We have a chance to supply a large pool-equipment group with a suction-side automatic pool cleaner, the kind that runs off the pool's own filter pump and crawls over floor and walls by itself. They want 50,000 a year and reopen the contract every year. Few returns will keep us in, and so will spares that an owner can fit at the poolside with just a screwdriver.

The pump's suction is all the power it gets: 76 L/min or more at about 0.2 bar of vacuum. It goes on standard 38 mm (1 1/2 inch) sectional pool hose, with a female cuff at our end and 30 mm of engagement. The hose is 43 mm outside, corrugated at 7 mm pitch. It should cover about 2 m/min, climb walls, turn back at the waterline and get itself past steps and ladders. It must swallow 10 mm pebbles that it runs over and 16 mm debris lying beside it. Whatever gets inside, up to 16 mm, has to pass wherever the works happen to stop. It lives in chlorine and sun and mustn't scratch a liner. Without hose, keep it under 2 kg and within 800 long, 500 wide and 600 high as it stands at work.

People are rough with these. Allow for a 100 N tug on the hose, and for 50 N down or 25 N backward on the outer edge of the body. Anything lighter that sticks out should take 15 N. We're an ordinary plastics and light-metal firm: machining, sheet work, welding, and moulding of most kinds, with outside suppliers for castings, extrusions, springs, pressings, rubber and standard hardware. Use whatever suits.

# The design

**What the pump gives us**

The supply is 76 L/min at 0.2 bar: 0.00127 m³/s × 20,000 Pa = 25 W. That must move the cleaner, hold it to a wall and carry 16 mm debris. Everything below follows from sharing it out.

**1. Walk on stopped water, not on wheels**

A turbine and gears could drive wheels, but every gap between the blades would have to pass 16 mm. A rubber sleeve that snaps shut has a clear bore, but at 5 beats a second it flexes 18,000 times an hour. I choose a loose wedge, the flapper, that rocks between two tube mouths. It stops one water column, the cleaner jerks forward, and the other tube takes the flow. With a single tube, each beat would cut off the pump.

**2. Tube length sets the push**

The momentum of a column is density × flow × length: 1000 × 0.00127 × 0.395 = 0.50 N s. The bore cancels out, so it only has to suit debris and friction. Two PVC tubes, 32 mm outside with 2 mm walls, give a 28 mm bore and 2.1 m/s.

They lean at 45°, which puts 0.35 N s of each beat forward at full flow, and 0.26 to 0.33 at the 55 to 70 L/min estimated below. At 30° full flow would give 0.43 N s, but the cleaner would grow to about 780 mm of the 800 allowed and the hose would pull 560 mm ahead of the foot.

**3. A valve meant to start itself and pass an acorn**

- The flapper is hard polyurethane, 80 mm long and 41 mm wide, with a round nose in the bottom of a 50° V. The flanks of the V are both seats and stops, so there is no pin to wear. The wedge is 25°, which leaves about 25° of swing.
- Its end is 41 mm thick where the V is 72 mm wide, so some 31 mm stays open beside it.
- A baffle below carries an 18 × 18 mm inlet, 16.5 mm clear of the flapper. The inlet never shears debris against the flapper's edge.
- At rest the flapper lies on the lower seat. The inlet is therefore small (324 mm² against a tube's 616 mm²) and aimed at the upper tube. Its jet should lower the chamber's pressure and lift the flapper; I estimate 0.1 to 0.2 N m.

**4. Enough suction to hold, not enough to stick**

A flexible polyurethane disc, about 420 mm across with seven lobes, seals to the floor. Its web is 3 mm, and hollow pleats let the rim bend up a wall. It is moulded as a 5.2° dish because its hub rides 13 mm up; the lobes touch the floor and suction closes the last 3 mm under the valleys.

A fully sealed disc would stall the cleaner. Two side windows, 960 mm² together, bleed it and take in the large debris. At full flow the speed there is 1.3 m/s, and ½ × 1000 × (1.32/0.62)² gives 2.3 kPa at most. I estimate 100 to 150 N of hold.

The sole has eight channels 13 mm wide and 10.5 mm high for pebbles.

**5. Turning back at the waterline**

A hinged float displaces 140 cm³. Less about 26 g of shell, it lifts 1.1 N from a hinge about 275 mm above the floor. A 36 × 24 mm stainless ballast (0.19 kg) sits low behind the foot. Together they should right the cleaner when it reaches the surface.

**6. Steps, ladders and knocks**

A 300 mm polypropylene ring on the upper tube fends off steps. An HDPE strap with three rolling beads bows ahead of it.

The ABS wing plate covers the rear and sides. A 50 N knock at its tip acts 126 mm from the corner of its fork: 6.3 N m. The 2.7 mm walls thicken to about 4 mm there, and a rib runs out from each front leg.

**7. A hose that can twist**

Vacuum presses the spigot into the head with 0.02 MPa × 1195 mm² = 24 N. A floating HDPE bush takes this on its flange. At a wet friction of 0.1 and a 23 mm radius the drag is about 0.06 N m. A bayonet nut frees the whole swivel by a quarter turn.

**8. Processes at 50,000 a year**

- Moulded ABS: body, cover, baffle, wing plate, beads, head, strap clip, and the swivel except its bush. It cements and welds well, and comes in grades stabilised against the sun.
- The cover is separate from the body because the chamber's leaning back wall would need a slide aslant to the others.
- Moulded polyurethane: disc, sole and flapper. TPE: screw plugs and the hose weight's jacket. ASA: float and ring seat. PP: deflector ring. HDPE: strap and swivel bush.
- Tubes are extruded and sawn. Ballast and the hose weight's core are sawn from stainless stock, and the ballast is drilled.
- Bought: hose sections, four ST4.2 × 13 screws with captive washers, one 4.2 × 38, one 2.9 × 9.5, and a 3 × 12 grooved pin.
- There are no cables. The hose is the only line, with a weight on it near its first joint.

**Assembly**

1. Cement the cover to the body. Insert flapper and baffle from below; drive the baffle screw.
2. Set the ballast in its nest, slide on the wing plate and drive the long screw up through the ballast into the plate.
3. Fit disc, sole, four screws and four plugs.
4. Cement in the tubes, then the ring seat.
5. Weld the float, pin it to the ring and slide the ring into its seat.
6. Weld the beads round the strap and snap it into the body.
7. Weld the head, cement in the strap's clip, and cement the head on the tubes.
8. Assemble the swivel, turn it into the head, and push on the first hose section. Slip the weight on from its far end, then add the next section.

**Poolside service**

- The disc stretches off over the sole, a third beyond its free bore.
- With the disc off, one screw releases the wing plate.
- Swivel, strap and ring come off by hand, in that order.
- The flapper is reached by removing sole and baffle, five screws in all.

**Check against the brief**

| Target | Verdict |
|---|---|
| 38 mm hose, 30 mm engagement | Met: the spigot's nose tapers from 38.1 to 37.5 mm over 30 mm |
| 800 × 500 × 600 mm | Met: about 680 × 420 × 510 |
| Under 2 kg without hose | Met by estimate: 2.0 kg with hose, less 215 g of hose and 135 g of weight, is 1.65 kg |
| 76 L/min at 0.2 bar | Missed by estimate: the inlet's jet alone takes ½ × 1000 × 3.9² = 7.6 kPa before edge losses, and the whole cleaner about 0.25 bar on the upper seat. While beating it draws 55 to 70 L/min. Before release the inlet must be widened until the whole cleaner passes 76 L/min at 0.2 bar on either seat and the flapper still starts. The model still has the 18 × 18 mm inlet |
| About 2 m/min | To be tested; estimates run from 1 to 3.6. If it is slow, the side windows must be resized |
| Walls, waterline, steps, ladders | To be tested |
| Debris: 10 mm under, 16 mm beside and inside | Passages met: 10.5 mm channels, side windows that take a 19 mm ball, 16.5 mm behind the flapper, 16.7 mm beside it in mid-stroke, 18 mm inlet. Pick-up is to be tested, since pebbles must lift the disc's rim and larger debris must cross it |
| 100 N hose tug | To be tested: the bayonet lugs see 2.1 MPa, but the cuff's grip and the clip that holds the spigot are unproven |
| 50 N and 25 N on the outer edge | Not shown: I estimate 36 to 41 MPa at 50 N, against 42 at yield, which leaves little for ageing. The fork's corner and rib must be strengthened, and the 25 N worked out, before the test |
| 15 N on lighter parts | To be tested, once the stresses in spokes, float hinge and strap are worked out |
| Chlorine and sun | Stabilised grades; to be tested |
| Liner | Met in layout: soft sole, screw heads plugged, hose weight jacketed; rubbing is to be tested |
| Screwdriver service | Met in layout; the pull to stretch the disc is to be tested |
| 50,000 a year | Moulded, extruded and sawn pieces suit it; cycle times, cavities and assembly hours are still to be worked out |
| Few returns | Open: wear of flapper and seats, and the baffle's fatigue under water hammer, need a sum and an endurance run. The seats belong to the cemented body, so they must outlast the flapper |

**Trade-offs still open**

- The small inlet that starts the flapper also causes much of the pressure loss; a wider one will start it less surely.
- The beat dies if the seats leak by more than about 20 mm², so seat quality matters most in the tank test.
- The wing root has little strength in hand. It is about 5 mm thick at one spot, which means slow cooling and a risk of sink marks.
- On dry land the cleaner tips forward.

design.py (build123d, millimetres) builds the pieces and their assembly, and ends with product, the parts list, where each made piece names the folder of its shop programs. Part 1 of 2:

FILE: design.py
"""Twin-tube suction pool cleaner: a rocking flapper shuts each drive tube in turn, and the water hammer walks it along +x."""

from math import cos, hypot, pi, radians, sin, tan

from build123d import *


upright = (Align.CENTER, Align.CENTER, Align.MIN)

# Stance. s runs up the tubes from above the foot's centre, t across them, upward.
lean, axis_height = 45, 37
draft, least_draft, seat_draft = 1, 0.6, 0.55  # degrees: on walls, on faces that guide or snap, and in tapered seats
notch_r = 0.8  # in moulded inside corners
tube_d, tube_wall, tube_offset = 32, 2, 22
tube_start, tube_end = 105, 500  # ends in the sockets
cement_gap, socket_play, socket_draft = 0.2, 0.04, 0.65  # across a cemented seat; at the bottom of a tube socket, and its taper

# Foot
pad_d, pad_height, pad_web, mouth_d = 140, 13, 2.5, 56
treads, channel_width, tread_floor, tread_wall = 8, 13, 3.5, 3
journal_d, disc_play = 104, 0.8
foot_screw_at, foot_screw_seat, pad_squeeze = 29, 9, 0.4  # each washer stops on its boss, and squeezes the sole by a tenth
foot_screws = [(x, y) for x in (foot_screw_at, -foot_screw_at) for y in (foot_screw_at, -foot_screw_at)]
foot_screw_length, washer_d, washer_height, boss_d = 13, 12, 1, 8
screw_pilot, screw_clearance, plug_d, plug_height, plug_sunk = 3.4, 4.5, 12.6, 3, 1
plug_ring, plug_ring_z, plug_groove = 0.7, 1.7, 0.5

# Valve
pivot_s, nose_r, nose_play = 87, 4, 0.2
wedge_angle, seat_angle = 25, 50
flapper_swing = 25.3
flapper_r, flapper_width, cheek_wall, flapper_web, flapper_rim = 76, 41, 3.2, 3.2, 3
wave_pitch, wave_height, dimple_d, dimple_depth, dimple_pitch = 18, 2.2, 10, 3, 12.5
back_angle, seat_length, ledge_depth = 63, 80.5, 1.5
chamber_width = 42.6  # at the nose; it widens toward the foot
keeper_r, keeper_wall = 77, 3.8
baffle_standoff, baffle_wall, baffle_width, baffle_play = 16.5, 2.8, 44.3, 0.15
baffle_draft = 0.75  # its sides follow the chamber's taper closely, so that little water goes round it
# The inlet is narrower than a tube, and points up the upper one: its jet draws the chamber below the shut tube's pressure, which lifts the flapper from rest.
# The flapper's end is 57 per cent as thick as the V is wide: 1200 mm2 stay open beside it all through the stroke.
inlet_size, inlet_offset = 18, 18
baffle_screw_x, baffle_seat, baffle_tab_end = 45, 16.5, 48.8

# Main body and bottom cover
base_d, base_wall, deck_top, deck_wall, chest_bottom = 116, 2.5, 25.5, 3.2, 24.3
chest_width, chest_wall, opening_width = 50, 3.2, 45.4
socket_d, upper_socket_end, lower_socket_end = 37.4, 127, 133
socket_ribs, socket_rib_width, socket_rib_wall = (112, 125), 33, 2.4
lug_plates, lug_width = ((102, 52), (112, 55), (124, 55)), 20
fins = (((-25, 58.6), (20, 66), (64, 94)), ((-2, 45.5), (25, 51), (52, 63)))
fin_wall, fin_reach, chest_bevel = 2.2, 32, 2.8
shelves, shelf_wall = ((30, 68), (37.5, 73)), 2.4  # z of the underside, x of the front edge
doorway_to, doorway_top, doorway_r, doorway_depth = 19, 39, 6, 0.8
window_to, window_top, window_rim, window_r = -10, 49, 0.3, 2  # dirt window under each wing
rail_from, rail_wall, rail_reach = -25, 2.4, 3.6
fences, fence_wall, slide_play = ((-46, -39, 35), (window_to, -3, 40)), 3.1, 0.15  # x from, x to, z of the top
strap_socket_s, strap_socket_t, tab_length, tab_thickness, tab_width = 61, -47, 14, 6, 14

# Disc. One lobe is given with its main pleat along x.
lobes, lobe_phase, disc_bore, disc_web, hub_d, hub_height = 7, -15, 105, 3, 140, 5.2
dish_angle = 5.2  # from the hub down to the floor, which the tips of the lobes touch
groove_top = pad_height + hub_height + disc_play
lobe_edge = (((161, -77), (166, -68), (180, -61), (189, -48)), ((189, -48), (200, -34), (207, -14), (205, 2)),
             ((205, 2), (209, 16), (206, 30), (197, 38)), ((197, 38), (194, 50), (185, 60), (168, 67)))
pleats = ((((66, 11), (100, -4), (128, -12), (160, -5), (184, 2), (205, 2)), 9),
          (((132, -11), (148, 8), (168, 22), (185, 32), (197, 38)), 5),
          (((104, -6), (111, -24), (131, -34), (155, -33), (175, -38), (189, -48)), 5))
pleat_width, pleat_wall = 5.4, 1.7
twig = ((56, 41), (72, 46), (88, 46))
leaves = (((102, 0), (122, 22), 12), ((166, 27), (173, 53), 15), ((158, -39), (164, -63), 14), ((148, -14), (162, -27), 11),
          ((181, -4), (193, -19), 11), ((90, 47), (102, 63), 9), ((87, 44), (87, 28), 10))
leaf_height = 1

# Wing plate. Its whole rim lies in one sloping plane.
wing_wall, rim_z, rim_slope = 2.7, 30, 0.11
nose_centre, nose_length, nose_width, nose_top, nose_base, nose_fullness = -14, 100, 62, 78, 6, 2.4
wing_root, wing_tip = (20, -34, 56, 46), (161, 4, 45, 35)  # y, x of the crest, z of the crest, radius of the arch
wing_ridges, wing_blend = ((-33, -22), (33, 30)), 3  # degrees from the crest, at root and tip; radius where wing meets nose
cheek_from, cheek_to, cheek_top, cheek_wall_top = -46, -4, 57, 3.4
root_extra, root_end = 1.5, 90  # added inside to the walls where wing meets nose, and the y at which it has faded
fork_r, leg_taper = 4, 1.6  # in the corners of the fork; off the foot of each front leg
wing_rib, wing_rib_wall = ((-8, 27, 40.5), (-2, root_end, 44.5)), 2.2  # the ends of its lower edge, which clears the deck's front groove
vent_x, vent_size = -98, (3, 22)
ballast_x, ballast_d, ballast_height = -73, 36, 24
nest_height, tongue_rib_height = 8, 14

# Head. Rows: z, half width over the lobes, x and y of the crease, half depth.
head_s, cap_height, head_height, head_wall = 478, 9, 110, 2.6
head_rows = ((9, 53.5, 36, 22, 29.6), (24, 53.3, 35.5, 21.5, 29.4), (39, 52.8, 33.5, 20.6, 29.2), (53, 51.4, 28.5, 19, 29), (66, 48.6, 24.5, 17.2, 28.8),
             (79, 44, 23.6, 16.2, 28.6), (91, 37.4, 23.6, 15.6, 28.4), (101, 30.2, 23.6, 15, 28.2))
neck_d, lip_height = 55.6, 3
pips, pip_start, pip_pitch = 5, 23, 11
clip_t, clip_d, clip_length, tip_d = -44, 8, 17, 4
clip_grip, tip_barb, barb_back = 5.5, 0.7, 45

# Swivel
bush_d, bush_length, bush_flange_d, bush_flange = 43.4, 18.5, 55, 2
neck_length, bush_play, swivel_d = 19, 0.3, 39
sleeve_d, bayonet_d, bayonet_width, bayonet_height, bayonet_play = 48, 50.6, 20, 3.6, 0.2
detent_angle, detent_grip = 116.5, 0.15
spigot_d, spigot_bore, spigot_flange_d, spigot_flange = 37, 31, 53, 3
spigot_ribs, rib_start, rib_pitch, rib_d = 3, 8, 6, 41
swivel_play, end_play, tail_groove_d, tail_length = 0.4, 0.5, 35, 3
retainer_d, retainer_length, retainer_gap = 46.5, 3.2, 30
shoulder_height, tail_shoulder = head_rows[-1][0], -(neck_length + bush_flange + end_play)
swivel_s = head_s + head_height + bush_flange

# Hose: 38 mm (1 1/2 inch) sectional pool hose
hose_size, cuff_d, cuff_length, cuff_grip, cuff_s = 38, 48, 32, 30, 617
cuff_squeeze, cuff_barb, cuff_barb_depth = 0.08, 0.3, 20
hose_d, hose_root_d, hose_bore, hose_pitch, last_groove = 43, 37, 34, 7, 3.6
hose_way = ((504, 0, 531), (555, 0, 556), (608, 1, 569), (655, 3, 566), (700, 7, 549), (738, 12, 513), (763, 17, 467), (774, 21, 415),
            (775, 24, 355), (767, 25, 295), (765, 21, 234), (768, 8, 174), (776, -12, 130))
hose_joint, hose_heading, hose_straight = Vector(807, -65, 69), Vector(0.42, -0.6, -0.68).normalized(), 42
second_way, second_end, second_heading = ((838, -101, 34), (864, -116, 28)), Vector(915, -132, 27), Vector(0.96, -0.28, 0).normalized()
weight_d, weight_length, weight_corner, slug_d, slug_wall, slug_length = 56, 40, 3.5, 50, 3, 32

# Deflector ring and its seat, centred on the upper tube; z = 0 on the socket's end
ring_d, ring_band_d, ring_bottom, ring_top, ring_wall = 300, 288, 38, 46, 2.6
collar_d, collar_height, step_width, step_back, step_front, step_corner = 40.6, 14, 56, 38, 23, 17
cup_width, cup_back, cup_bottom, cup_top, leg_x = 53.5, 36.5, 21, 29, 26
seat_wall, seat_front, seat_play = 2.5, 10.5, 0.2
lock_from, lock_to, lock_top, lock_wall, lock_splay = 9, 22, 8, 2.3, 7
peg_from, peg_to, peg_top, peg_catch, peg_play = 12.5, 19.5, 33, 2, 0.4
spoke_angles, spoke_width, spoke_wall, spoke_web = (60, 180, 300), 18, 3.5, 40
spoke_root, spoke_end = (30, 26.9), (143, 39.4)  # radius and height of the dished underside
eye_r, eye_z, eye_d, eye_width, pin_d, pin_length = 138, 49, 8, 6, 3, 12
pin_ridge_d = 3.2

# Float, with z = 0 at its pin
float_length, float_d, float_centre, float_wall = 92, 54, 58, 1.8
float_rest, float_swing, float_band = 19.5, 127, 3.4

# Bumper strap: corners (x, z, radius) and beads (x, z)
strap_d = 10
strap_corners = ((98, 68.5, 30), (174, 33, 40), (237, 45, 40), (308, 116, 170), (345, 232, 500))
bead_places = ((149, 44), (211, 40), (268, 76))
bead_d, bead_wall, bead_play, bead_collar_d, bead_collar_at = 26, 2, 0.5, 13.5, 8.3


def xz(s, t=0):
    a = radians(lean)
    return s * cos(a) - t * sin(a), axis_height + s * sin(a) + t * cos(a)


def point(s, t=0, y=0):
    x, z = xz(s, t)
    return Vector(x, y, z)


def step(start, length, angle):
    return start[0] + length * cos(radians(angle)), start[1] + length * sin(radians(angle))


def down_to(start, z, angle):
    return start[0] - (start[1] - z) / tan(radians(angle)), z


def taper(length, angle=draft):
    return length * tan(radians(angle))


up_tubes = point(1) - point(0)
side_view = Plane(point(0), x_dir=up_tubes, z_dir=(0, -1, 0))
pivot = xz(pivot_s)
upper_seat, lower_seat = lean - seat_angle / 2, lean + seat_angle / 2


def across(s, t=0):
    """The plane square to the tubes; its x points down and forward."""
    return Plane(point(s, t), x_dir=point(0, -1) - point(0), z_dir=up_tubes)


def outline(points, plane=Plane.XZ):
    turn = sum(a[0] * b[1] - a[1] * b[0] for a, b in zip(points, [*points[1:], points[0]]))
    with BuildSketch(plane) as drawn:
        Polygon(*(points if turn > 0 else points[::-1]), align=None)
    return drawn.sketch


def circle(d, plane):
    with BuildSketch(plane) as drawn:
        Circle(d / 2)
    return drawn.sketch


def box_corners(x0, x1, y0, y1):
    return [(x0, y0), (x1, y0), (x1, y1), (x0, y1)]


def mirrored(half):
    return [*half, *((x, -y) for x, y in reversed(half) if y)]


def on_roof(length, lift=0):
    """A place along the upper seat, measured from the nose, and lifted off it."""
    return step(step(pivot, nose_r + nose_play + lift, upper_seat + 90), -length, upper_seat)


def back_corner(wall=0, lift=None):
    """Where the upper seat meets the chamber's back wall; wall: so far behind it; lift: so far above the seat, if not as far."""
    angle, lift = radians(back_angle - upper_seat), wall if lift is None else lift
    return on_roof(seat_length + wall / sin(angle) - lift / tan(angle), lift)


def chest_profile(wall, bottom):
    """The V of the valve chest, drawn on past its open back."""
    r, corner = nose_r + nose_play + wall, step(back_corner(wall), -10, upper_seat)
    upper, lower = step(pivot, r, upper_seat + 90), step(pivot, r, lower_seat - 90)
    with BuildSketch(Plane.XZ) as profile:
        with BuildLine():
            Polyline(upper, corner, down_to(corner, bottom, back_angle), down_to(lower, bottom, lower_seat), lower)
            ThreePointArc(lower, step(pivot, r, lean), upper)
        make_face()
    return profile.sketch


def chamber(gap=0):
    """The flapper's room: the flanks of its V are the two seats, and the upper one ends in a ledge for the baffle"""
    half, plan = chamber_width / 2 - gap, Plane(point(0), x_dir=up_tubes, z_dir=point(0, 1) - point(0))
    ledge = (keeper_r ** 2 - (nose_r + nose_play + ledge_depth) ** 2) ** 0.5
    with BuildPart() as room:
        extrude(chest_profile(-gap, 0), chamber_width, both=True)
        extrude(outline([on_roof(length, lift) for length, lift in box_corners(ledge, seat_length + 10, -1, ledge_depth - gap)]), chamber_width, both=True)
        extrude(outline(mirrored([(pivot_s + 10, half - taper(10, least_draft)), (pivot_s - 180, half + taper(180, least_draft))]), plan), 120, both=True, mode=Mode.INTERSECT)
    return room.part


def behind_chest():
    """All that lies under the chest or behind it."""
    corner = back_corner(chest_wall)
    top, foot = step(corner, 300, back_angle), down_to(corner, chest_bottom, back_angle)
    with BuildPart() as room:
        extrude(outline([top, foot, (300, chest_bottom), (300, -200), (-300, -200), (-300, top[1])]), 150, both=True)
    return room.part


def port(t, grow=0):
    """The passage from a tube to its seat; the lower one narrows and draws in."""
    low_s, low_t, low_d = (21, t, 25) if t > 0 else (24, t + 1.8, 21.6)
    with BuildPart() as passage:
        loft([circle(low_d + 2 * grow, across(low_s, low_t)), circle(tube_d - 2 * tube_wall + 2 * grow, across(tube_start, t))], ruled=True)
    return passage.part


def fin(points):
    with BuildPart() as rib:
        with BuildSketch(Plane.XZ.offset(chest_width / 2 - 1)):
            with BuildLine():
                top = ThreePointArc(*[(x, z + fin_wall / 2 + 0.3 * k) for k, (x, z) in enumerate(points)])
                bottom = ThreePointArc(*[(x, z - fin_wall / 2) for x, z in points])
                Line(top @ 0, bottom @ 0)
                Line(top @ 1, bottom @ 1)
            make_face()
        extrude(amount=fin_reach - chest_width / 2 + 2, taper=draft)
        (start, _), (middle, _), (end, _) = points
        plan = [(start, 1 - chest_width / 2), (start + 1, -28), (start + 8, -fin_reach), (middle + 5, -fin_reach), (end - 1, -0.6 - chest_width / 2), (end, 1 - chest_width / 2)]
        extrude(outline(plan, Plane.XY), 120, mode=Mode.INTERSECT)
    return rib.part


def dirt_window(plane):
    """It fills the chest's side between back wall and baffle. Once the disc lies on the floor, the two windows take the whole flow, and set the suction that holds the cleaner down"""
    sill, wall, baffle = chest_bottom - 2, back_corner(-window_rim), baffle_face(baffle_wall)[0]
    knee = (window_to, baffle[1] - (window_to - baffle[0]) / tan(radians(lean)))
    corners = [down_to(wall, sill, back_angle), down_to(knee, sill, 90 + draft), knee, down_to(baffle, window_top, lean + 90), down_to(wall, window_top, back_angle)]
    with BuildSketch(plane) as window:
        Polygon(*corners, align=None)
        fillet(window.vertices().filter_by(lambda v: v.Y > deck_top), window_r)
    return window.sketch


def strap_slot():
    half_t, half_y = tab_thickness / 2 + 0.35, tab_width / 2 + 0.4
    with BuildPart() as slot:
        extrude(outline(box_corners(-half_t, half_t, -half_y, half_y), across(strap_socket_s, strap_socket_t)), 3 - tab_length, taper=least_draft)
    return slot.part


def make_main_body():
    side = chest_width / 2
    sockets = ((tube_offset, upper_socket_end), (-tube_offset, lower_socket_end))
    slot_end = strap_socket_s - tab_length
    with BuildPart() as body:
        # Valve chest
        extrude(chest_profile(chest_wall, chest_bottom - 5), side, both=True, taper=draft)
        chamfer([e for e in body.edges() if abs(e.center().Y) > side - 0.01 and e.center().Z > chest_bottom and e.center().X > back_corner()[0]], chest_bevel)
        # Ports and tube sockets
        for t, end in sockets:
            add(port(t, 3))
            revolve(outline([(0, tube_start - 11), (socket_d / 2 - 3, tube_start - 11), (socket_d / 2, tube_start - 2), (socket_d / 2, end), (0, end)], Plane(across(0, t).location * Plane.XZ.location)),
                    Axis(point(0, t), up_tubes))
        extrude(outline(box_corners(pivot_s + 5, upper_socket_end - 1, -8, 8), side_view), 1.3, both=True)
        for s in socket_ribs:
            extrude(outline(box_corners(s - socket_rib_wall / 2, s + socket_rib_wall / 2, -tube_offset + 4, tube_offset - 4), side_view), socket_rib_width / 2, both=True, taper=draft)
        # Open lug with a gusset, on the upper socket
        for s, top in lug_plates:
            with BuildPart(mode=Mode.PRIVATE) as lug:
                extrude(outline(box_corners(s - 1.1, s + 1.1, 32, top + 1), side_view), lug_width / 2, both=True, taper=draft)
                extrude(outline(mirrored([(-31, lug_width / 2 + 3), (-top - 2, 3.5)]), across(s)), 2, both=True, mode=Mode.INTERSECT)
            add(lug.part)
        extrude(outline([*lug_plates, *((s, top - 2.4) for s, top in reversed(lug_plates))], side_view), 3, both=True, taper=draft)
        extrude(outline(box_corners(lug_plates[0][0], lug_plates[-1][0], 37, 42), side_view), 6, both=True, taper=draft)
        extrude(outline([(30, 36), (lug_plates[0][0], 36), (lug_plates[0][0], 46), (85, 42), (30, 38.9)], side_view), 1.6, both=True)
        # Strap socket on two shelves
        extrude(outline(box_corners(slot_end - 3, strap_socket_s, strap_socket_t - 6.2, strap_socket_t + 6.2), side_view), tab_width / 2 + 3, both=True, taper=draft)
        extrude(outline([(27, -33), (strap_socket_s - 1, -33), (strap_socket_s - 1, -42), (slot_end - 2, -42), (slot_end - 2, -52.5), (27, -35)], side_view), 1.6, both=True)
        for z, front in shelves:
            root = down_to(step(pivot, nose_r + nose_play + chest_wall, lower_seat - 90), z, lower_seat)[0]
            with BuildPart(mode=Mode.PRIVATE) as shelf:
                extrude(outline(box_corners(root - 1, front + 1, z, z + shelf_wall)), side, both=True, taper=least_draft)
                extrude(outline(mirrored([(root - 0.5, side - 3.5), (root + 3, side - 3.5), (root + 13, tab_width / 2 + 2), (front, tab_width / 2 - 1)]), Plane.XY), 50, mode=Mode.INTERSECT)
            add(shelf.part)
        # Fins
        for points in fins:
            add(rib := fin(points))
            add(rib.mirror(Plane.XZ))
        # A rail on each side, which wedges the wing plate's cheek down on the deck as it slides home
        face = cheek_top + slide_play
        rail = [(rail_from, face + 1), (rail_from + 3, face), (cheek_to - 5, cheek_top), (cheek_to - 1, cheek_top), (cheek_to - 1, face + rail_wall), (rail_from, face + rail_wall)]
        for way in (1, -1):
            extrude(outline(rail, Plane.XZ.offset(way * (side - 0.5))), rail_reach + 0.5, dir=(0, -way, 0), taper=least_draft)
        # Waterways
        add(behind_chest(), mode=Mode.SUBTRACT)
        add(chamber(), mode=Mode.SUBTRACT)
        for t, end in sockets:
            add(port(t), mode=Mode.SUBTRACT)
            add(across(tube_start, t).location * tube_socket(end - tube_start), mode=Mode.SUBTRACT)
        # On each side a sunk doorway, and the window that takes the dirt from under the wing and relieves the suction under the disc
        for way in (1, -1):
            face = Plane.XZ.offset(way * (side + 1))
            with BuildSketch(face) as doorway:
                Polygon(*box_corners(cheek_to + 1, doorway_to, chest_bottom - 2, doorway_top), align=None)
                fillet(doorway.vertices().group_by(Axis.Y)[-1].sort_by(Axis.X)[-1], doorway_r)
            extrude(amount=doorway_depth + 1, dir=(0, way, 0), mode=Mode.SUBTRACT)
            extrude(dirt_window(face), 7, dir=(0, way, 0), taper=2, mode=Mode.SUBTRACT)
        # Slot and catch window for the strap's tab
        add(strap_slot(), mode=Mode.SUBTRACT)
        extrude(outline(box_corners(slot_end - 0.5, slot_end + 4.05, strap_socket_t - 4, strap_socket_t + 4), side_view), tab_width / 2 + 4, both=True, taper=-draft, mode=Mode.SUBTRACT)
    return body.part


def tube_socket(depth):
    """A tapered solvent-weld socket for 32 mm pipe (ISO 161), which closes on the tube's end and wipes the cement into the joint; z = 0 at the shoulder."""
    r = (tube_d + socket_play) / 2
    with BuildPart() as socket:
        revolve(outline([(0, 0), (r, 0), (r + taper(depth, socket_draft), depth - 0.6), (r + 0.8, depth), (0, depth)]), Axis.Z)
    return socket.part


def make_flapper():
    """Two cheeks, a waved web and a dimpled end; the nose's axis is y, and the wedge widens toward -x"""
    half = wedge_angle / 2
    touch = step((0, 0), nose_r, 90 - half)
    tip = step(touch, -(flapper_r ** 2 - nose_r ** 2) ** 0.5, -half)
    pocket_from, pocket_to = nose_r - 2.7, tip[0] + flapper_rim
    with BuildPart() as flapper:
        with BuildSketch(Plane.XZ):
            with BuildLine():
                Line(touch, tip)
                ThreePointArc(tip, (-flapper_r, 0), (tip[0], -tip[1]))
                Line((tip[0], -tip[1]), (touch[0], -touch[1]))
                ThreePointArc((touch[0], -touch[1]), (nose_r, 0), touch)
            make_face()
        extrude(amount=flapper_width, both=True)
        waist, crown = flapper_width / 2, flapper_width / 2 - taper(25, least_draft)
        extrude(outline(mirrored([(-waist, 0), (-crown, 25), (crown, 25), (waist, 0)]), Plane.YZ), 2 * flapper_r, both=True, mode=Mode.INTERSECT)
        for way in (1, -1):
            with BuildPart(mode=Mode.PRIVATE) as pocket:
                with BuildSketch(Plane.XZ.offset(-flapper_width)):
                    with BuildLine():
                        wave = Spline(*[(5 - k * wave_pitch / 4, wave_height / 2 * sin(k * pi / 2) + way * flapper_web / 2) for k in range(19)])
                        Polyline(wave @ 1, ((wave @ 1).X, way * 24), ((wave @ 0).X, way * 24), wave @ 0)
                    make_face()
                extrude(amount=2 * flapper_width)
                with BuildSketch(Plane((0, 0, way * 22), x_dir=(1, 0, 0), z_dir=(0, 0, -way))):
                    with Locations(((pocket_from + pocket_to) / 2, 0)):
                        RectangleRounded(pocket_from - pocket_to, flapper_width - 2 * cheek_wall + 0.4, 1.4)
                extrude(amount=26, taper=least_draft, mode=Mode.INTERSECT)
                fillet(pocket.edges().filter_by(lambda e: e.bounding_box().size.Z < 2 * wave_height and abs(e.center().Z) < 2 * flapper_web), notch_r)
            add(pocket.part, mode=Mode.SUBTRACT)
        with BuildSketch(Plane.YZ.offset(-flapper_r)):
            with GridLocations(dimple_pitch, dimple_pitch, 3, 2):
                Circle(dimple_d / 2)
        extrude(amount=dimple_depth, taper=3, mode=Mode.SUBTRACT)
    return flapper.part


def baffle_face(depth=0):
    """The baffle's face, or a line so far behind it, from the chest's back wall down to the flat of its tab."""
    top = back_corner(-baffle_play, ledge_depth - 0.2)
    above = (Vector(top[0], 0, top[1]) - point(pivot_s - flapper_r - baffle_standoff - depth)).dot(up_tubes)
    start = step(top, -above / cos(radians(back_angle - lean)), back_angle)
    return start, down_to(start, baffle_seat - depth, lean + 90)


def baffle_slab(half, way=1):
    with BuildPart() as slab:
        extrude(outline(box_corners(-60, 60, -half, half), Plane.XY.offset(baffle_seat - baffle_wall - 1)), 70, taper=way * least_draft)
    return slab.part


def inlet():
    s = pivot_s - flapper_r - baffle_standoff
    upper, lower = inlet_offset + inlet_size / 2, xz(s, inlet_offset - inlet_size / 2)
    with BuildPart() as opening:
        extrude(outline([xz(s + 1, upper), (lower[0] - 0.1, lower[1] + 2), (lower[0] + 0.4, lower[1] - 8), xz(s - 6, upper)]), inlet_size, both=True)
        add(baffle_slab(inlet_size / 2 + 0.3), mode=Mode.INTERSECT)
    return opening.part


def make_baffle_plate():
    """Stands well clear of the flapper, which therefore neither covers the inlet nor shears at its edge. Two curved keepers behind the flapper's cheeks hold it in its groove"""
    low, under = baffle_seat - baffle_wall, deck_top - deck_wall
    front = down_to(step(pivot, nose_r + nose_play, lower_seat - 90), chest_bottom, lower_seat)[0] - baffle_play
    face, back = baffle_face(), baffle_face(baffle_wall)
    with BuildPart() as keepers:
        with BuildSketch(Plane.XZ):
            Polygon(on_roof(0, ledge_depth - 0.2), back_corner(-baffle_play, ledge_depth - 0.2), *back, (front, low), (front - 0.25, chest_bottom + 3), align=None)
            with Locations(pivot):
                Circle(keeper_r, mode=Mode.SUBTRACT)
        extrude(amount=baffle_width, both=True)
        add(baffle_slab(baffle_width / 2 - keeper_wall, -1), mode=Mode.SUBTRACT)
    with BuildPart() as baffle:
        dam = [(front - baffle_wall, baffle_seat), (front - baffle_wall + 0.1, under + 0.2), (front - 0.1, under + 0.2), (front - 0.03, baffle_seat)]
        extrude(outline([*face, *dam, (baffle_tab_end, baffle_seat), (baffle_tab_end, low), *reversed(back)]), baffle_width, both=True)
        add(keepers.part)
        plan = mirrored([(-60, chest_width / 2), (front, chest_width / 2), (baffle_tab_end, 5)])
        extrude(outline(plan, Plane.XY.offset(low)), 70, taper=least_draft, mode=Mode.INTERSECT)
        sides = box_corners(-chest_width - 10, chest_width + 10, -baffle_width / 2, baffle_width / 2)
        extrude(outline(sides, across(pivot_s - flapper_r - baffle_standoff - baffle_wall - 1)), 40, taper=baffle_draft, mode=Mode.INTERSECT)
        # Two pads that bear on the deck
        for way in (1, -1):
            extrude(outline(box_corners(front - 1, baffle_screw_x - 2, way * 8, way * 10.4), Plane.XY.offset(baffle_seat - 1)), under - baffle_seat + 1, taper=least_draft)
        add(inlet(), mode=Mode.SUBTRACT)
        with Locations((baffle_screw_x, 0, baffle_seat)):
            Cylinder(1.6, 10, mode=Mode.SUBTRACT)
    return baffle.part


def deck_opening():
    """The way into the chamber, through which flapper and baffle go in."""
    under = deck_top - deck_wall
    front = down_to(step(pivot, nose_r + nose_play, lower_seat - 90), chest_bottom, lower_seat)[0]
    with BuildPart() as opening:
        profile = [down_to(back_corner(), under - 1, back_angle), down_to(back_corner(), deck_top + 1, back_angle), (front, deck_top + 1), (front + 0.1, under - 1)]
        extrude(outline(profile), opening_width / 2, both=True)
    return opening.part


def tongue(z):
    """The deck's extension under the nose."""
    with BuildSketch(Plane.XY.offset(z)) as plan:
        with Locations((ballast_x, 0)):
            Circle(ballast_d / 2 + 2.6)
            Rectangle(-ballast_x - journal_d / 2 + 5, ballast_d + 5.2, align=(Align.MIN, Align.CENTER))
        Circle(journal_d / 2 + 1, mode=Mode.SUBTRACT)
    return plan.sketch


def tongue_rib():
    side, top = ballast_d / 2 + 0.4, down_to(back_corner(chest_wall / 2), deck_top + tongue_rib_height, back_angle)
    foot = down_to(top, chest_bottom - 0.5, back_angle)
    with BuildPart() as rib:
        extrude(outline(box_corners(ballast_x - 1, top[0] + 1, side, side + 2), Plane.XY.offset(foot[1])), tongue_rib_height + 3, taper=least_draft)
        extrude(outline([(ballast_x, foot[1]), foot, top, (ballast_x, deck_top + nest_height - 0.5)]), ballast_d, both=True, mode=Mode.INTERSECT)
    return rib.part


def fence(start, end, top):
    """The outer lip of the groove in which a leg of the wing plate slides and wedges up, with its lead-in and a gusset."""
    inside = chest_width / 2 + slide_play + cheek_wall_top - taper(cheek_top - deck_top + 1, least_draft)
    outside, height = inside + fence_wall, top - deck_top + 1
    with BuildPart() as lip:
        plan = [(start, inside + 0.9), (start + 2, inside + slide_play), (end - 4, inside), (end, inside), (end, outside), (start, outside)]
        extrude(outline(plan, Plane.XY.offset(deck_top - 1)), height, taper=least_draft)
        with BuildPart(mode=Mode.PRIVATE) as gusset:
            extrude(outline(box_corners(start + 2, end - 2, outside - 1, outside + 6), Plane.XY.offset(deck_top - 1)), height, taper=least_draft)
            extrude(outline([(inside, deck_top - 1), (outside + height / 3, deck_top - 1), (outside - 0.5, top - 0.5), (inside, top - 0.5)], Plane.YZ), base_d, both=True, mode=Mode.INTERSECT)
        add(gusset.part)
    return lip.part


def make_bottom_cover():
    """The round base with the disc's journal, and the chest's back wall. A piece of its own, since no slide runs aslant to the others"""
    r, journal, under = base_d / 2, journal_d / 2, deck_top - deck_wall
    inside, outside = back_corner(), back_corner(chest_wall)
    heel = down_to(outside, deck_top, back_angle)
    with BuildPart() as back:
        wall = [down_to(inside, under + 1, back_angle), step(inside, 10, back_angle), outside, heel, (heel[0] - 2, deck_top), (heel[0] - 2, under + 1)]
        extrude(outline(wall), chest_width, both=True)
        add(chamber(cement_gap / 2), mode=Mode.INTERSECT)
    with BuildPart() as cover:
        with BuildSketch(Plane.XZ) as profile:
            Polygon((0, under), (journal - base_wall + 0.3, under), (journal - base_wall + 0.5, pad_height), (journal - 0.6, pad_height), (journal - 0.15, pad_height + 0.6), (journal, under),
                    (r - base_wall - 0.4, under), (r - base_wall, groove_top), (r, groove_top), (r - 0.2, deck_top), (0, deck_top), align=None)
            fillet(profile.vertices().group_by(Axis.Y)[-1].sort_by(Axis.X)[-1], 3.5)
            fillet(profile.vertices().filter_by(lambda v: v.X > 0 and abs(v.Y - under) < 0.01), notch_r)
        revolve(axis=Axis.Z)
        # Recess that locates the chest
        front = down_to(step(pivot, nose_r + nose_play + chest_wall, lower_seat - 90), deck_top, lower_seat)[0]
        extrude(outline(box_corners(down_to(outside, chest_bottom, back_angle)[0] - 0.1, front + 0.1, -chest_width / 2 - 0.1, chest_width / 2 + 0.1), Plane.XY.offset(chest_bottom)), 3, mode=Mode.SUBTRACT)
        add(back.part)
        # Grooves for the wing plate, and the tongue with the ballast's nest and two ribs that tie it to the back wall
        add([rib := tongue_rib(), rib.mirror(Plane.XZ)])
        for sizes in fences:
            add([lip := fence(*sizes), lip.mirror(Plane.XZ)])
        extrude(tongue(under), deck_wall, taper=2)
        with Locations((ballast_x, 0, deck_top)):
            Cone(ballast_d / 2 + 2.45, ballast_d / 2 + 2.3, nest_height, align=upright)
            Cone(ballast_d / 2 + 0.2, ballast_d / 2 + 0.35, nest_height, align=upright, mode=Mode.SUBTRACT)
            Cylinder(screw_clearance / 2, 3 * deck_wall, mode=Mode.SUBTRACT)
        # Screw bosses, tied to the journal. Their noses pass through the sole, locate it, and stop the screws' washers
        for x, y in foot_screws:
            way = Plane((0, 0, under + 1), x_dir=(x, y, 0), z_dir=(0, 0, -1))
            extrude(outline(box_corners(hypot(x, y), journal - 1.5, -1, 1), way), under + 1 - pad_height, taper=draft)
        with Locations(*[(x, y, pad_height) for x, y in foot_screws]):
            Cone(boss_d / 2 + 0.9, boss_d / 2 + 1, under + 1 - pad_height, align=upright)
        with Locations(*[(x, y, foot_screw_seat) for x, y in foot_screws]):
            Cone(boss_d / 2 - 0.1, boss_d / 2, pad_height - foot_screw_seat, align=upright)
            Cone(screw_pilot / 2, screw_pilot / 2 - 0.15, foot_screw_length + 1, align=upright, mode=Mode.SUBTRACT)
        with Locations((baffle_screw_x, 0, baffle_seat)):
            Cone(3, 3.1, under + 1 - baffle_seat, align=upright)
            Cone(1.2, 1.1, 7.5, align=upright, mode=Mode.SUBTRACT)
        add(deck_opening(), mode=Mode.SUBTRACT)
    return cover.part


def make_foot_pad():
    """The sole: hollow treads, with channels between them that lead water and dirt to the mouth"""
    r, bore, channel = pad_d / 2, mouth_d / 2, pad_height - pad_web
    def pocket(start, end):
        with BuildPart() as hollow:
            corners = mirrored([(x, x * tan(pi / treads) - channel_width / 2 - tread_wall - 1) for x in (start, end)])
            extrude(outline(corners, Plane.XY.offset(pad_height)), tread_floor - pad_height, taper=2)
        return hollow.part
    inner, outer = pocket(bore + 4.5, journal_d / 2 - 3.5), pocket(journal_d / 2 + 0.5, r - 6.5)
    with BuildPart() as counterbore:
        rim, z = plug_d / 2, plug_sunk + plug_ring_z
        revolve(outline([(0, 0), (rim + 0.05, 0), (rim, z - 0.8), (rim + plug_groove, z - 0.4), (rim + plug_groove, z + 0.4), (rim, z + 1.2), (rim - 0.08, foot_screw_seat - pad_squeeze),
                         (boss_d / 2 + 0.1, foot_screw_seat - pad_squeeze), (boss_d / 2 + 0.05, pad_height), (0, pad_height)]), Axis.Z)
        extrude(outline(box_corners(0, rim + 2.5, -2, 2), Plane.XY), z - 0.4, taper=3)  # notch for prising the plug out
    with BuildPart() as pad:
        revolve(outline([(bore + 3, 0), (r - 5, 0), (r - 1, 4), (r - 0.05, channel), (r, pad_height), (bore, pad_height), (bore + 0.2, 4)]), Axis.Z)
        with BuildSketch():
            with PolarLocations(r / 2 + 10, treads, 180 / treads):
                Rectangle(r - 10, channel_width + 2 * taper(channel, 2))
        extrude(amount=channel, taper=2, mode=Mode.SUBTRACT)
        with PolarLocations(0, treads):
            add(outer, mode=Mode.SUBTRACT)
        with PolarLocations(0, len(foot_screws)):
            add(inner, mode=Mode.SUBTRACT)
        with PolarLocations(hypot(*foot_screws[0]), len(foot_screws), 45):
            add(counterbore.part, mode=Mode.SUBTRACT)
    return pad.part


def make_screw_plug():
    """Keeps a screw's head off the pool's liner; its ring is squeezed into a groove in the sole"""
    r, z = plug_d / 2, plug_ring_z
    with BuildPart() as plug:
        revolve(outline([(0, 0), (r - 0.05, 0), (r, z - 0.7), (r + plug_ring - 0.02, z - 0.3), (r + plug_ring, z), (r + plug_ring - 0.02, z + 0.3), (r - 0.5, plug_height),
                         (r - 2, plug_height), (r - 2.2, 1.6), (0, 1.6)]), Axis.Z)
    return plug.part


def dish(r):
    """The height of the disc's underside at a radius; 0 under the hub."""
    return -taper(max(r - hub_d / 2 - 0.5, 0), dish_angle)


def on_dish(p):
    return Vector(p.X, p.Y, dish(hypot(p.X, p.Y)))


def pleat(points, height, hollow=False):
    """A fold that grows from the web toward the rim, where it lets the disc bend up a wall; hollow: the groove under its outer half."""
    path = Edge.make_spline([Vector(*p) for p in points])
    sections = []
    for k in range(9):
        f = k / 8
        top, half = disc_web + 1.3 + (height - 1.3) * f ** 1.8, 1.1 + (pleat_width / 2 - 1.1) * sin(f * pi / 2)
        place = Plane(on_dish(path @ f + path % f * 3 * (k == 8)), x_dir=Vector(0, 0, 1).cross(path % f), z_dir=path % f)
        bottom, top, half = (-1, top - pleat_wall - 0.5, pleat_width / 2 - pleat_wall) if hollow else (disc_web - 1, top, half)
        corners = [(-half - 0.2, bottom), (half + 0.2, bottom), (half - 0.2, top), (0.2 - half, top)]
        sections.append(Wire.make_polygon([place.from_local_coords(c) for c in corners]))
    fold = Solid.make_loft(sections)
    return fold.split(Plane(path @ 0.5, z_dir=path % 0.5)) if hollow else fold


def on_web(at):
    """The plane that touches the dished web at a place, sunk a little into it, with its origin on the disc's axis."""
    out = Vector(*at).normalized()
    normal = out * tan(radians(dish_angle)) + Vector(0, 0, 1)
    return Plane((0, 0, disc_web - 0.5 + taper(hub_d / 2 + 0.5, dish_angle)), x_dir=(normal.Z, 0, -normal.X), z_dir=normal)


def leaf(stem, tip, width):
    """Two blades with a vein between them."""
    a, b = Vector(stem), Vector(tip)
    side = Vector(0, 0, 1).cross(b - a).normalized()
    with BuildSketch(on_web((a + b) / 2)) as blades:
        with BuildLine():
            for way in (1, -1):
                ThreePointArc(a, (a + b) / 2 + side * way * width / 2, b)
        make_face()
        with Locations(Location(a + (b - a) * 0.45, (b - a).get_signed_angle(Vector(1, 0)))):
            Rectangle((b - a).length * 0.6, 1, mode=Mode.SUBTRACT)
    return blades.sketch


def lobe_turns():
    return [Rot(0, 0, lobe_phase + k * 360 / lobes) for k in range(lobes)]


def pleat_grooves():
    grooves = [pleat(points, height, hollow=True) for points, height in pleats]
    return [turn * groove for turn in lobe_turns() for groove in grooves]


def disc_blank():
    """The disc with its hub, pleats, twigs and leaves, before the pleats are hollowed."""
    turns = lobe_turns()
    with BuildPart() as spray:
        for stem, tip, width in leaves:
            extrude(leaf(stem, tip, width), leaf_height + 0.5, dir=(0, 0, 1))
        with BuildSketch(on_web(twig[1])):
            with BuildLine(mode=Mode.PRIVATE) as stalk:
                ThreePointArc(*twig)
            SlotArc(stalk.edge(), 1.4)
        extrude(amount=leaf_height + 0.3, dir=(0, 0, 1))
    with BuildPart() as folds:
        add([pleat(points, height) for points, height in pleats])
    with BuildPart() as disc:
        revolve(outline([(disc_bore / 2, 0), (hub_d / 2 + 0.5, 0), (230, dish(230)), (230, dish(230) + disc_web), (hub_d / 2 + 0.5, disc_web), (hub_d / 2 - 0.5, hub_height),
                         (disc_bore / 2 + 0.1, hub_height)]), Axis.Z)
        add([turn * solid for turn in turns for solid in (*folds.solids(), *spray.solids())])
        with BuildSketch(Plane.XY.offset(-pad_height - 2)):
            with BuildLine():
                for turn, after in zip(turns, turns[1:] + turns[:1]):
                    for points in lobe_edge:
                        valley = [(after * Pos(*lobe_edge[0][0])).position] if points is lobe_edge[-1] else []
                        Spline(*[(turn * Pos(*p)).position for p in points], *valley)
            make_face()
        extrude(amount=30, mode=Mode.INTERSECT)
    return disc.part


def make_disc():
    """Moulded as a shallow dish, so that its rim lies on the floor; suction closes the 3 mm left under the valleys."""
    with BuildPart() as disc:
        add(disc_blank())
        add(pleat_grooves(), mode=Mode.SUBTRACT)
    return disc.part


def nose(inset=0, extra=0):
    """The hood behind the body, lofted through arches; extra: a further inset of its flanks, between the wings."""
    power, sections = 2 / nose_fullness, []
    for k in range(12):
        a = radians(5 + 85 * k / 11)
        x, f = nose_centre - (nose_length - inset) * abs(cos(a)) ** power, sin(a) ** power
        half = nose_width / 2 - inset - extra * min(max(k - 6, 0) / 2, 1)
        arch = [Vector(x, half * f ** 0.8 * abs(cos(b)) ** power * (1 if j < 8 else -1), nose_base - inset / 4 + (nose_top - nose_base - 0.75 * inset) * f * abs(sin(b)) ** power)
                for j, b in enumerate(j * pi / 16 for j in range(17))]
        sections.append(Wire([Edge.make_spline(arch, parameters=list(range(17))), Edge.make_line(arch[-1], arch[0])]))
    return Solid.make_loft(sections)


def wing_circle(y, inset=0, angle=None, d=None):
    """The wing's arch at y; or, with an angle from its crest, a small circle that is sunk into it."""
    f = (y - wing_root[0]) / (wing_tip[0] - wing_root[0])
    x, crest, r = (a + f * (b - a) for a, b in zip(wing_root[1:], wing_tip[1:]))
    x, z = (x, crest - r) if angle is None else step((x, crest - r), r - inset, 90 - angle)
    return circle(d or 2 * (r - inset), Plane((x, y, z), x_dir=(0, 0, -1), z_dir=(0, 1, 0)))


def wing(inset=0, extra=0):
    """The wing's arch; extra: a further inset at its root."""
    between = [wing_circle(root_end, inset)] if extra else []
    with BuildPart() as arch:
        loft([wing_circle(wing_root[0] - inset, inset + extra), *between, wing_circle(wing_tip[0] + 3 + inset, inset)], ruled=extra > 0)
    return arch.part


def body_opening():
    """The fork of the wing plate, which slides on to the valve chest from behind."""
    def plan(z):
        side, spread = chest_width / 2 + slide_play, taper(cheek_top - z, least_draft)
        back = down_to(step(back_corner(chest_wall), 0.3, back_angle + 90), z, back_angle)[0]
        half = [(back, side + spread), (cheek_to - 2.5 - spread, side + spread), (cheek_to - spread, side + 0.7 + spread), (cheek_to - spread, fin_reach + 2.5 + spread), (40, fin_reach + 2.5 + spread)]
        with BuildSketch(Plane.XY.offset(z)) as fork:
            Polygon(*mirrored(half)[::-1], align=None)
            fillet(fork.vertices().filter_by(lambda v: v.X < 0 and abs(v.Y) > fin_reach), fork_r)
        return fork.sketch
    with BuildPart() as opening:
        loft([plan(8), plan(nose_top + 4)], ruled=True)
    return opening.part


def under_rim():
    with BuildPart() as below:
        extrude(outline([(-250, rim_z - 250 * rim_slope), (250, rim_z + 250 * rim_slope), (250, -120), (-250, -120)]), 300, both=True)
    return below.part


def span():
    with BuildPart() as room:
        extrude(outline(box_corners(-150, 80, -wing_tip[0] - 1.5, wing_tip[0] + 1.5), Plane.XY), 100, taper=3)
    return room.part


def make_wing_plate():
    side, seat = chest_width / 2 + slide_play, deck_top + ballast_height
    with BuildPart() as trim:
        # Two ridges, the rim at the tip, and the cheek's top
        for root, tip in wing_ridges:
            loft([wing_circle(40, 1.8, root, 6), wing_circle(wing_tip[0] - 7, 1.8, tip, 6)])
        loft([wing_circle(wing_tip[0] - 6, 0.5), wing_circle(wing_tip[0] - 3, -1.6), wing_circle(wing_tip[0] + 2, -1.6)], ruled=True)
        extrude(outline(box_corners(rail_from - 5, cheek_to + 3, side - 3, side + cheek_wall_top + 0.2), Plane.XY.offset(doorway_top)), cheek_top - doorway_top, taper=least_draft)
    with BuildPart() as skirt:
        # Each cheek stands on two legs astride the dirt window; they run in the grooves of the deck, which keep the fork from spreading
        extrude(outline(box_corners(cheek_from, cheek_to + 2, side - 0.8, side + cheek_wall_top), Plane.XY.offset(cheek_top)), deck_top - cheek_top, taper=least_draft)
        extrude(dirt_window(Plane.XZ), chest_width, both=True, mode=Mode.SUBTRACT)
        # The front leg tapers, so that its groove holds it at the lip and doesn't prise it
        face, lip = side + cheek_wall_top, fences[-1][-1]
        extrude(outline([(face - leg_taper, deck_top), (face, deck_top), (face, lip)], Plane.YZ.offset(window_to)), 10, both=True, mode=Mode.SUBTRACT)
        add(wing(wing_wall / 2), mode=Mode.INTERSECT)
    with BuildPart() as rib:
        # A rib runs from the front leg out under the wing, and carries the wing's load past the corner of the fork
        (x0, y0, z0), (x1, y1, z1) = wing_rib
        half = wing_rib_wall / 2
        extrude(outline([(x0 - half, y0), (x0 + half, y0), (x1 + half, y1), (x1 - half, y1)], Plane.XY.offset(z0)), cheek_top - z0, taper=-least_draft)
        extrude(outline([(y0, z0), (y1, z1), (y1, cheek_top), (y0, cheek_top)], Plane.YZ), chest_width, both=True, mode=Mode.INTERSECT)
        add(wing(wing_wall / 2), mode=Mode.INTERSECT)
    with BuildPart() as cradle:
        # Boss and ribs that the ballast's screw draws down on to the ballast and the deck's tongue, which locks the plate on
        with Locations((ballast_x, 0, seat)):
            Cone(4.2, 4.5, 30, align=upright)
        for size in ((ballast_d, 1.4), (1.4, 44)):
            extrude(outline(box_corners(ballast_x - size[0] / 2, ballast_x + size[0] / 2, -size[1] / 2, size[1] / 2), Plane.XY.offset(seat)), 30, taper=-least_draft)
        add(nose(wing_wall / 2), mode=Mode.INTERSECT)
    with BuildPart() as plate:
        add([nose(), arch := wing(), arch.mirror(Plane.XZ)])
        add(under_rim(), mode=Mode.SUBTRACT)
        fillet(plate.edges().filter_by(lambda e: wing_root[0] + 2 < abs(e.center().Y) < nose_width / 2 + 5 and wing_root[1] - 30 < e.center().X < wing_root[1]), wing_blend)
        add([trim.part, trim.part.mirror(Plane.XZ)])
        add(under_rim(), mode=Mode.SUBTRACT)
        add(nose(wing_wall, root_extra), mode=Mode.SUBTRACT)
        add([room := wing(wing_wall, root_extra), room.mirror(Plane.XZ)], mode=Mode.SUBTRACT)
        add([skirt.part, skirt.part.mirror(Plane.XZ)])
        add([rib.part, rib.part.mirror(Plane.XZ)])
        add(body_opening(), mode=Mode.SUBTRACT)
        add(span(), mode=Mode.INTERSECT)
        add(cradle.part)
        with Locations((ballast_x, 0, seat)):
            Cone(screw_pilot / 2, screw_pilot / 2 - 0.2, 16.5, align=upright, mode=Mode.SUBTRACT)
        add(vent(), mode=Mode.SUBTRACT)
    return plate.part


def vent():
    """Lets the air out of the nose."""
    with BuildPart() as slit:
        with BuildSketch(Plane.XY.offset(32)):
            with Locations((vent_x, 0)):
                SlotOverall(vent_size[1], vent_size[0] - 0.6, rotation=90)
        extrude(amount=30, taper=-draft)
    return slit.part


def make_ballast():
    """Counterweight to the float"""
    with BuildPart() as ballast:
        Cylinder(ballast_d / 2, ballast_height, align=upright)
        Cylinder(screw_clearance / 2, 3 * ballast_height, mode=Mode.SUBTRACT)
    return ballast.part


def make_drive_tube():
    with BuildPart() as tube:
        with BuildSketch():
            Circle(tube_d / 2)
            Circle(tube_d / 2 - tube_wall, mode=Mode.SUBTRACT)
        extrude(amount=tube_end - tube_start)
    return tube.part


def head_section(row, inset=0, z=None, slope=0):
    """Two lobes and a crowned middle, which meet in four creases."""
    _, width, x, y, depth = row
    z, x, y = row[0] if z is None else z, x - inset * x / 45, y - inset
    corners = [Vector(x, y, z), Vector(-x, y, z), Vector(-x, -y, z), Vector(x, -y, z)]
    width, depth = width - inset * hypot(1, slope), depth - inset
    crowns = [Vector(0, depth, z), Vector(-width, 0, z), Vector(0, -depth, z), Vector(width, 0, z)]
    return Face(Wire([Edge.make_three_point_arc(corners[k], crowns[k], corners[(k + 1) % 4]) for k in range(4)]))

def head_bell(inset=0):
    slopes = [0] + [(a[1] - b[1]) / (b[0] - a[0]) for a, b in zip(head_rows, head_rows[1:])]
    with BuildPart() as bell:
        loft([head_section(row, inset, row[0] - inset * (row is head_rows[-1]), slope) for row, slope in zip(head_rows, slopes)], ruled=inset > 0)
    return bell.part


def make_head_shell():
    r, tip, half = (sleeve_d + bayonet_play) / 2, bayonet_d / 2, (bayonet_width + bayonet_play) / 2
    ledge = Plane.XY.offset(head_height - neck_length + bayonet_height + 0.05)
    with BuildPart() as catches:
        extrude(outline(box_corners(half, half + 2.4, r - 2, r + 0.2), ledge), -bayonet_height, taper=draft)
        ramp = [step((0, 0), tip + out, detent_angle + turn) for out, turn in ((-detent_grip, 0), (1, -12), (1.7, 0), (1, 12))]
        extrude(outline(ramp, ledge), -bayonet_height)
    with BuildPart() as shell:
        add(head_bell())
        with Locations(*[(0, way * (head_rows[2][4] - 1.9), pip_start + k * pip_pitch) for k in range(pips) for way in (1, -1)]):
            Sphere(3)
        add(head_bell(head_wall), mode=Mode.SUBTRACT)
        # Rebate for the cap's lip
        loft([head_section(head_rows[0], head_wall / 2 - 0.1), head_section(head_rows[0], head_wall / 2, cap_height + lip_height + 0.2)], mode=Mode.SUBTRACT)
        # Bayonet for the swivel nut: a ledge with two notches, and under it a stop and a detent for each lug
        bottom = ledge.origin.Z
        revolve(outline([(0, bottom), (tip + 2.1, bottom), (tip + 2.3, shoulder_height - 1), (0, shoulder_height - 1)]), Axis.Z)
        revolve(outline([(0, bottom), (r, bottom), (r + 0.1, shoulder_height - 0.3), (r + 0.4, shoulder_height), (0, shoulder_height)]), Axis.Z, mode=Mode.SUBTRACT)
        with BuildSketch(ledge):
            Circle(tip + bayonet_play)
            Rectangle(2 * bayonet_d, 2 * half + bayonet_play, mode=Mode.INTERSECT)
        extrude(amount=shoulder_height - bottom, taper=-draft, mode=Mode.SUBTRACT)
        with PolarLocations(0, 2):
            add(catches.part)
    return shell.part


def make_head_cap():
    row, depth, pocket = head_rows[0], tube_end - head_s, clip_length + 6
    with BuildPart() as cap:
        loft([head_section(row, inset, z) for inset, z in ((4.5, 0), (2.2, 2.2), (0.7, 5.2), (0, cap_height))])
        loft([head_section(row, head_wall / 2), head_section(row, head_wall / 2 + 0.1, cap_height + lip_height)])
        loft([head_section(row, inset, z) for inset, z in ((5.8, head_wall), (3.5, 5.2), (head_wall + 0.1, cap_height), (head_wall, cap_height + lip_height))], ruled=True, mode=Mode.SUBTRACT)
        # Tube sockets, the web that ties them, and the strap clip's blind pocket
        with Locations((tube_offset, 0, 1), (-tube_offset, 0, 1)):
            Cone(socket_d / 2 + 0.1, socket_d / 2 - 0.2, depth + 1.5, align=upright)
        extrude(outline(box_corners(-5, 5, -0.9, 0.9), Plane.XY.offset(1)), depth - 4, taper=least_draft)
        with Locations((-clip_t, 0, 2)):
            Cone(clip_d / 2 + 1.9, clip_d / 2 + 1.5, pocket, align=upright)
        extrude(outline(box_corners(-clip_t, row[1] - head_wall + 0.6, -2, 2), Plane.XY.offset(4)), cap_height - 4, taper=draft)
        with Locations((-clip_t, 0, 0)):
            Cone(clip_d / 2, clip_d / 2 - taper(pocket, seat_draft), pocket, align=upright, mode=Mode.SUBTRACT)
        for x in (tube_offset, -tube_offset):
            add(Location((x, 0, depth), (180, 0, 0)) * tube_socket(depth), mode=Mode.SUBTRACT)
            with Locations((x, 0, depth)):
                Cylinder(tube_d / 2 - tube_wall, 10, mode=Mode.SUBTRACT)
    return cap.part


def make_strap_clip():
    """A collet, cemented flush in the cap, whose two fingers close behind the barb on the strap's tip"""
    r, way_in = (clip_d - cement_gap) / 2, tip_d / 2 + tip_barb + 0.15
    with BuildPart() as clip:
        revolve(outline([(way_in + 0.1, 0), (r, 0), (r - taper(clip_grip, seat_draft), clip_grip), (tip_d / 2 + 1, clip_length), (tip_d / 2 + 0.1, clip_length), (way_in, clip_grip)]), Axis.Z)
        extrude(outline([(-1.15, clip_grip), (1.15, clip_grip), (1.3, clip_length), (-1.3, clip_length)]), clip_d, both=True, mode=Mode.SUBTRACT)
    return clip.part


def make_swivel_nut():
    """The head's neck. A quarter turn by hand frees it with the whole swivel, and so opens the head."""
    r, sleeve, seat, shoulder = neck_d / 2, sleeve_d / 2, (bush_d + bush_play) / 2, shoulder_height - head_height
    end = 0.2 - neck_length
    with BuildPart() as lugs:
        revolve(outline([(sleeve - 1, end), (bayonet_d / 2 - 0.6, end), (bayonet_d / 2, end + 0.6), (bayonet_d / 2, bayonet_height - neck_length), (sleeve - 1, bayonet_height - neck_length)]), Axis.Z)
        extrude(outline(box_corners(-bayonet_width / 2, bayonet_width / 2, -2 * neck_length, 0)), neck_d, both=True, mode=Mode.INTERSECT)
    with BuildPart() as nut:
        revolve(outline([(seat + 0.5, 0), (r - 0.6, 0), (r, -0.6), (r, shoulder + 0.6), (r - 0.4, shoulder + 0.2), (sleeve, shoulder), (sleeve, end),
                         (seat - taper(neck_length, seat_draft), -neck_length), (seat, -0.5)]), Axis.Z)
        revolve(outline([(seat + 2.1, 0), (r - 2.1, 0), (r - 2.2, shoulder + 2.6), (seat + 2.2, shoulder + 2.6)]), Axis.Z, mode=Mode.SUBTRACT)
        add(lugs.part)
    return nut.part


def make_swivel_bush():
    """It floats, captive between nut and spigot, and its flange takes the thrust of the vacuum."""
    r, bore, slope = bush_d / 2, (swivel_d + swivel_play) / 2, taper(bush_length, seat_draft)
    with BuildPart() as bush:
        revolve(outline([(bore + 0.5, bush_flange), (bush_flange_d / 2, bush_flange), (bush_flange_d / 2, 0), (r, 0), (r - slope, 0.5 - bush_length), (r - slope - 0.5, -bush_length),
                         (bore - slope - 0.02, -bush_length), (bore, bush_flange - 0.5)]), Axis.Z)
    return bush.part


def cuff_bore(depth, squeeze=0):
    """The taper of 38 mm (1 1/2 inch) pool hose cuffs."""
    return hose_size + squeeze - 2 * taper(depth, seat_draft)


def cuff_ring(squeeze=0):
    """Depths and diameters of the barb round the spigot's nose."""
    return [(cuff_barb_depth + at, cuff_bore(cuff_barb_depth + at, squeeze) + 2 * rise) for at, rise in ((-0.5, 0), (0, cuff_barb), (2.5, 0))]


def make_swivel_spigot():
    """Its nose takes the cuff of 38 mm (1 1/2 inch) pool hose; z = 0 on the thrust face."""
    r, bore, cuff = spigot_d / 2, spigot_bore / 2, cuff_s - swivel_s
    wall, nose_end = tail_shoulder - retainer_length, cuff + cuff_grip
    tail, journal = wall - tail_length, lambda z: (swivel_d / 2 + taper(z, seat_draft), z)
    groove = [journal(wall), (tail_groove_d / 2, wall), (tail_groove_d / 2, tail_shoulder + 0.2), journal(tail_shoulder + 0.2)]
    ribs = [p for z in (rib_start + k * rib_pitch for k in range(spigot_ribs)) for p in ((r, z - 1.3), (rib_d / 2 - 0.4, z - 0.9), (rib_d / 2, z), (rib_d / 2 - 0.4, z + 0.9), (r, z + 1.3))]
    with BuildPart() as spigot:
        revolve(outline([(bore + taper(-tail, least_draft), tail), (swivel_d / 2 - 0.9, tail), journal(tail + 0.6), *groove, journal(0),
                         (spigot_flange_d / 2, 0), (spigot_flange_d / 2, spigot_flange - 0.6), (r, spigot_flange + 0.6), *ribs, (r, cuff - 3), (cuff_bore(-1, cuff_squeeze) / 2, cuff - 1),
                         *((d / 2, cuff + depth) for depth, d in cuff_ring(cuff_squeeze)),
                         (cuff_bore(cuff_grip - 1, cuff_squeeze) / 2, nose_end - 1), (hose_size / 2 - 1, nose_end), (bore + taper(nose_end, 1.1), nose_end), (bore, 0)]), Axis.Z)
    return spigot.part


def make_swivel_retainer():
    """A C-clip, thumbed sideways into the groove of the spigot's tail, which sets the end play"""
    half = retainer_gap / 2
    with BuildPart() as retainer:
        with BuildSketch():
            Circle(retainer_d / 2)
            Circle(tail_groove_d / 2 + 0.05, mode=Mode.SUBTRACT)
            Polygon(*mirrored([(retainer_d / 2, half + 6), (half - 4, half), (0, half)]), align=None, mode=Mode.SUBTRACT)
        extrude(amount=-retainer_length, taper=draft)
    return retainer.part


def spoke_height(r):
    return spoke_root[1] + (r - spoke_root[0]) * (spoke_end[1] - spoke_root[1]) / (spoke_end[0] - spoke_root[0])


def u_shape(width, back, z, front=leg_x + 5):
    with BuildSketch(Plane.XY.offset(z)) as shape:
        with Locations(((front + width - back) / 2, 0)):
            RectangleRounded(front + width + back, width, step_corner - (step_width - width) / 2)
        with Locations((front, 0)):
            Rectangle(200, 200, align=(Align.MIN, Align.CENTER), mode=Mode.SUBTRACT)
    return shape.sketch


def lock_side(x, inset=0):
    """A place on the outer face of a locking tab, which leaves the collar at a tangent."""
    return x, collar_d / 2 / cos(radians(lock_splay)) + taper(x, lock_splay) - inset


def seat_groove():
    """The room between the seat's flanges, in which the floor of the ring's cup slides."""
    with BuildPart() as groove:
        extrude(outline(box_corners(-60, 60, cup_bottom - 0.05, cup_bottom + ring_wall + 0.05)), step_width, both=True, taper=-seat_draft)
    return groove.part


def make_ring_seat():
    """A spool cemented on the upper tube. Its flanges take the ring's tilt, and a tab on each side locks the ring on; pinching the tabs' tips frees it."""
    r, bore, under, floor = collar_d / 2, (tube_d + cement_gap) / 2, cup_bottom - seat_wall, cup_bottom + ring_wall
    top, inset = floor + seat_wall + 0.2, ring_wall + seat_play
    with BuildPart() as bay:
        extrude(outline(box_corners(seat_front, 40, seat_wall - step_width / 2, step_width / 2 - seat_wall), Plane.XY.offset(lock_top)), peg_top, taper=-least_draft)
    with BuildPart() as flanges:
        extrude(u_shape(step_width, step_back, cup_bottom + 1, step_front), collar_height - cup_bottom - 1, taper=draft)
        extrude(u_shape(step_width - 2 * seat_wall, step_back - seat_wall, collar_height), under - collar_height, taper=draft, mode=Mode.SUBTRACT)
        # Upper flange, inside the ring's cup
        extrude(u_shape(cup_width - 2 * inset, cup_back - inset, floor, seat_front), top - floor)
        add([seat_groove(), bay.part], mode=Mode.SUBTRACT)
    with BuildPart() as tab:
        leaf = [lock_side(-2), lock_side(lock_to), lock_side(lock_to, lock_wall), lock_side(lock_from, lock_wall), (lock_from - 1, bore + 1), (-2, bore + 1)]
        extrude(outline(leaf, Plane.XY.offset(under)), -under, taper=least_draft)
        add(bay.part, mode=Mode.SUBTRACT)
        peg = [lock_side(peg_from), lock_side(peg_to), lock_side(peg_to, lock_wall), lock_side(peg_from, lock_wall)]
        extrude(outline(peg, Plane.XY.offset(lock_top)), peg_top - lock_top, taper=seat_draft)
    with BuildPart() as seat:
        revolve(outline([(0, 0), (r - taper(under), 0), (r, under), (socket_d / 2, under), (socket_d / 2 - 0.1, top), (0, top)]), Axis.Z)
        add([flanges.part, tab.part, tab.part.mirror(Plane.XZ)])
        flare = taper(collar_height, socket_draft)
        revolve(outline([(0, 0), (bore + 0.7, 0), (bore + flare, 0.6), (bore, collar_height), (bore + flare, top), (0, top)]), Axis.Z, mode=Mode.SUBTRACT)
    return seat.part


def hub_room():
    """Inside the ring's hub: the cup, open toward the lower tube, and the slot in its floor, with a barb on each leg."""
    neck, wall, catch = socket_d / 2 + 0.2, cup_width / 2 - ring_wall, lock_side(peg_to, peg_catch + taper(cup_bottom - lock_top, seat_draft))[1]
    with BuildPart() as room:
        extrude(u_shape(2 * wall, cup_back - ring_wall, cup_bottom + ring_wall), 20, taper=-least_draft)
        with BuildSketch(Plane.XY.offset(cup_bottom - 1)):
            Circle(neck)
            half = [(0, neck), (peg_from - 2, neck), (peg_from - 0.5, wall - 0.4), (peg_to + peg_play, wall - 0.4), (peg_to + peg_play, catch), (peg_to + 1.5, catch), (leg_x, wall - 0.8)]
            add(outline(mirrored(half), Plane.XY))
        extrude(amount=ring_wall + 2)
        extrude(outline(mirrored([(leg_x, cup_width / 2 + 1), (leg_x + 22, cup_width / 2 + 30)]), Plane.XY.offset(cup_bottom - 1)), 25, taper=-least_draft)
    return room.part


def make_deflector_ring():
    band = ring_band_d / 2
    reach, half = band - 1, spoke_width / 2
    end = lambda angle, way: step(step((0, 0), reach, angle), way * half, angle + 90)
    with BuildPart() as spokes:
        with BuildSketch(Plane.XY.offset(spoke_root[1] - 3)):
            with BuildLine():
                for a, b in zip(spoke_angles, spoke_angles[1:] + (spoke_angles[0] + 360,)):
                    Line(end(a, -1), end(a, 1))
                    Spline(end(a, 1), step(step((0, 0), 75, a), half + 3, a + 90), step((0, 0), spoke_web, (a + b) / 2), step(step((0, 0), 75, b), -half - 3, b + 90), end(b, -1))
            make_face()
        extrude(amount=25)
        revolve(outline([(10, spoke_height(10)), (reach, spoke_height(reach)), (reach, spoke_height(reach) + spoke_wall), (10, spoke_height(10) + spoke_wall)]), Axis.Z, mode=Mode.INTERSECT)
    with BuildPart() as ring:
        add(spokes.part)
        revolve(outline([(band - ring_wall, ring_bottom), (band - 0.3, ring_bottom), (band, ring_top - 2.3), (ring_d / 2, ring_top - 2.1), (ring_d / 2 - 0.05, ring_top), (band - ring_wall + 0.3, ring_top)]), Axis.Z)
        # Hub: a cup that carries the spokes, and slides down across the tubes into the seat
        extrude(u_shape(cup_width, cup_back, cup_top), cup_bottom - cup_top, taper=least_draft)
        add(hub_room(), mode=Mode.SUBTRACT)
        # Eye for the float
        with BuildPart(mode=Mode.PRIVATE) as eye:
            with BuildSketch(Plane.XZ):
                with Locations((-eye_r, eye_z)):
                    Circle(eye_d / 2)
                Polygon((-eye_r - eye_d / 2, eye_z), (-eye_r - eye_d / 2 - 0.5, spoke_end[1] + 1), (-eye_r + eye_d / 2 + 7, spoke_end[1] + 1), step((-eye_r, eye_z), eye_d / 2, 35), align=None)
            extrude(amount=eye_width, both=True)
            extrude(outline(box_corners(-eye_r - 9, -eye_r + 13, -eye_width / 2 - 0.1, eye_width / 2 + 0.1), Plane.XY.offset(spoke_end[1])), 15, taper=least_draft, mode=Mode.INTERSECT)
        add(eye.part)
        with Locations(Location((-eye_r, 0, eye_z), (90, 0, 0))):
            Cylinder(pin_d / 2 - 0.02, 2 * eye_width, mode=Mode.SUBTRACT)
    return ring.part


def egg_half(way):
    """Half of the float's shell, beyond its seam; a bead runs round the rim."""
    with BuildPart() as shell:
        with BuildSketch(Plane.XZ):
            with Locations((0, float_centre)):
                Ellipse(float_d / 2, float_length / 2)
                with Locations((float_d / 2 - 1, 0)):
                    Rectangle(2.8, float_band)
                Ellipse(float_d / 2 - float_wall, float_length / 2 - float_wall, mode=Mode.SUBTRACT)
                Rectangle(float_d, float_length, align=(Align.MIN, Align.MIN if way > 0 else Align.MAX), mode=Mode.INTERSECT)
        revolve(axis=Axis.Z)
    return shell.part
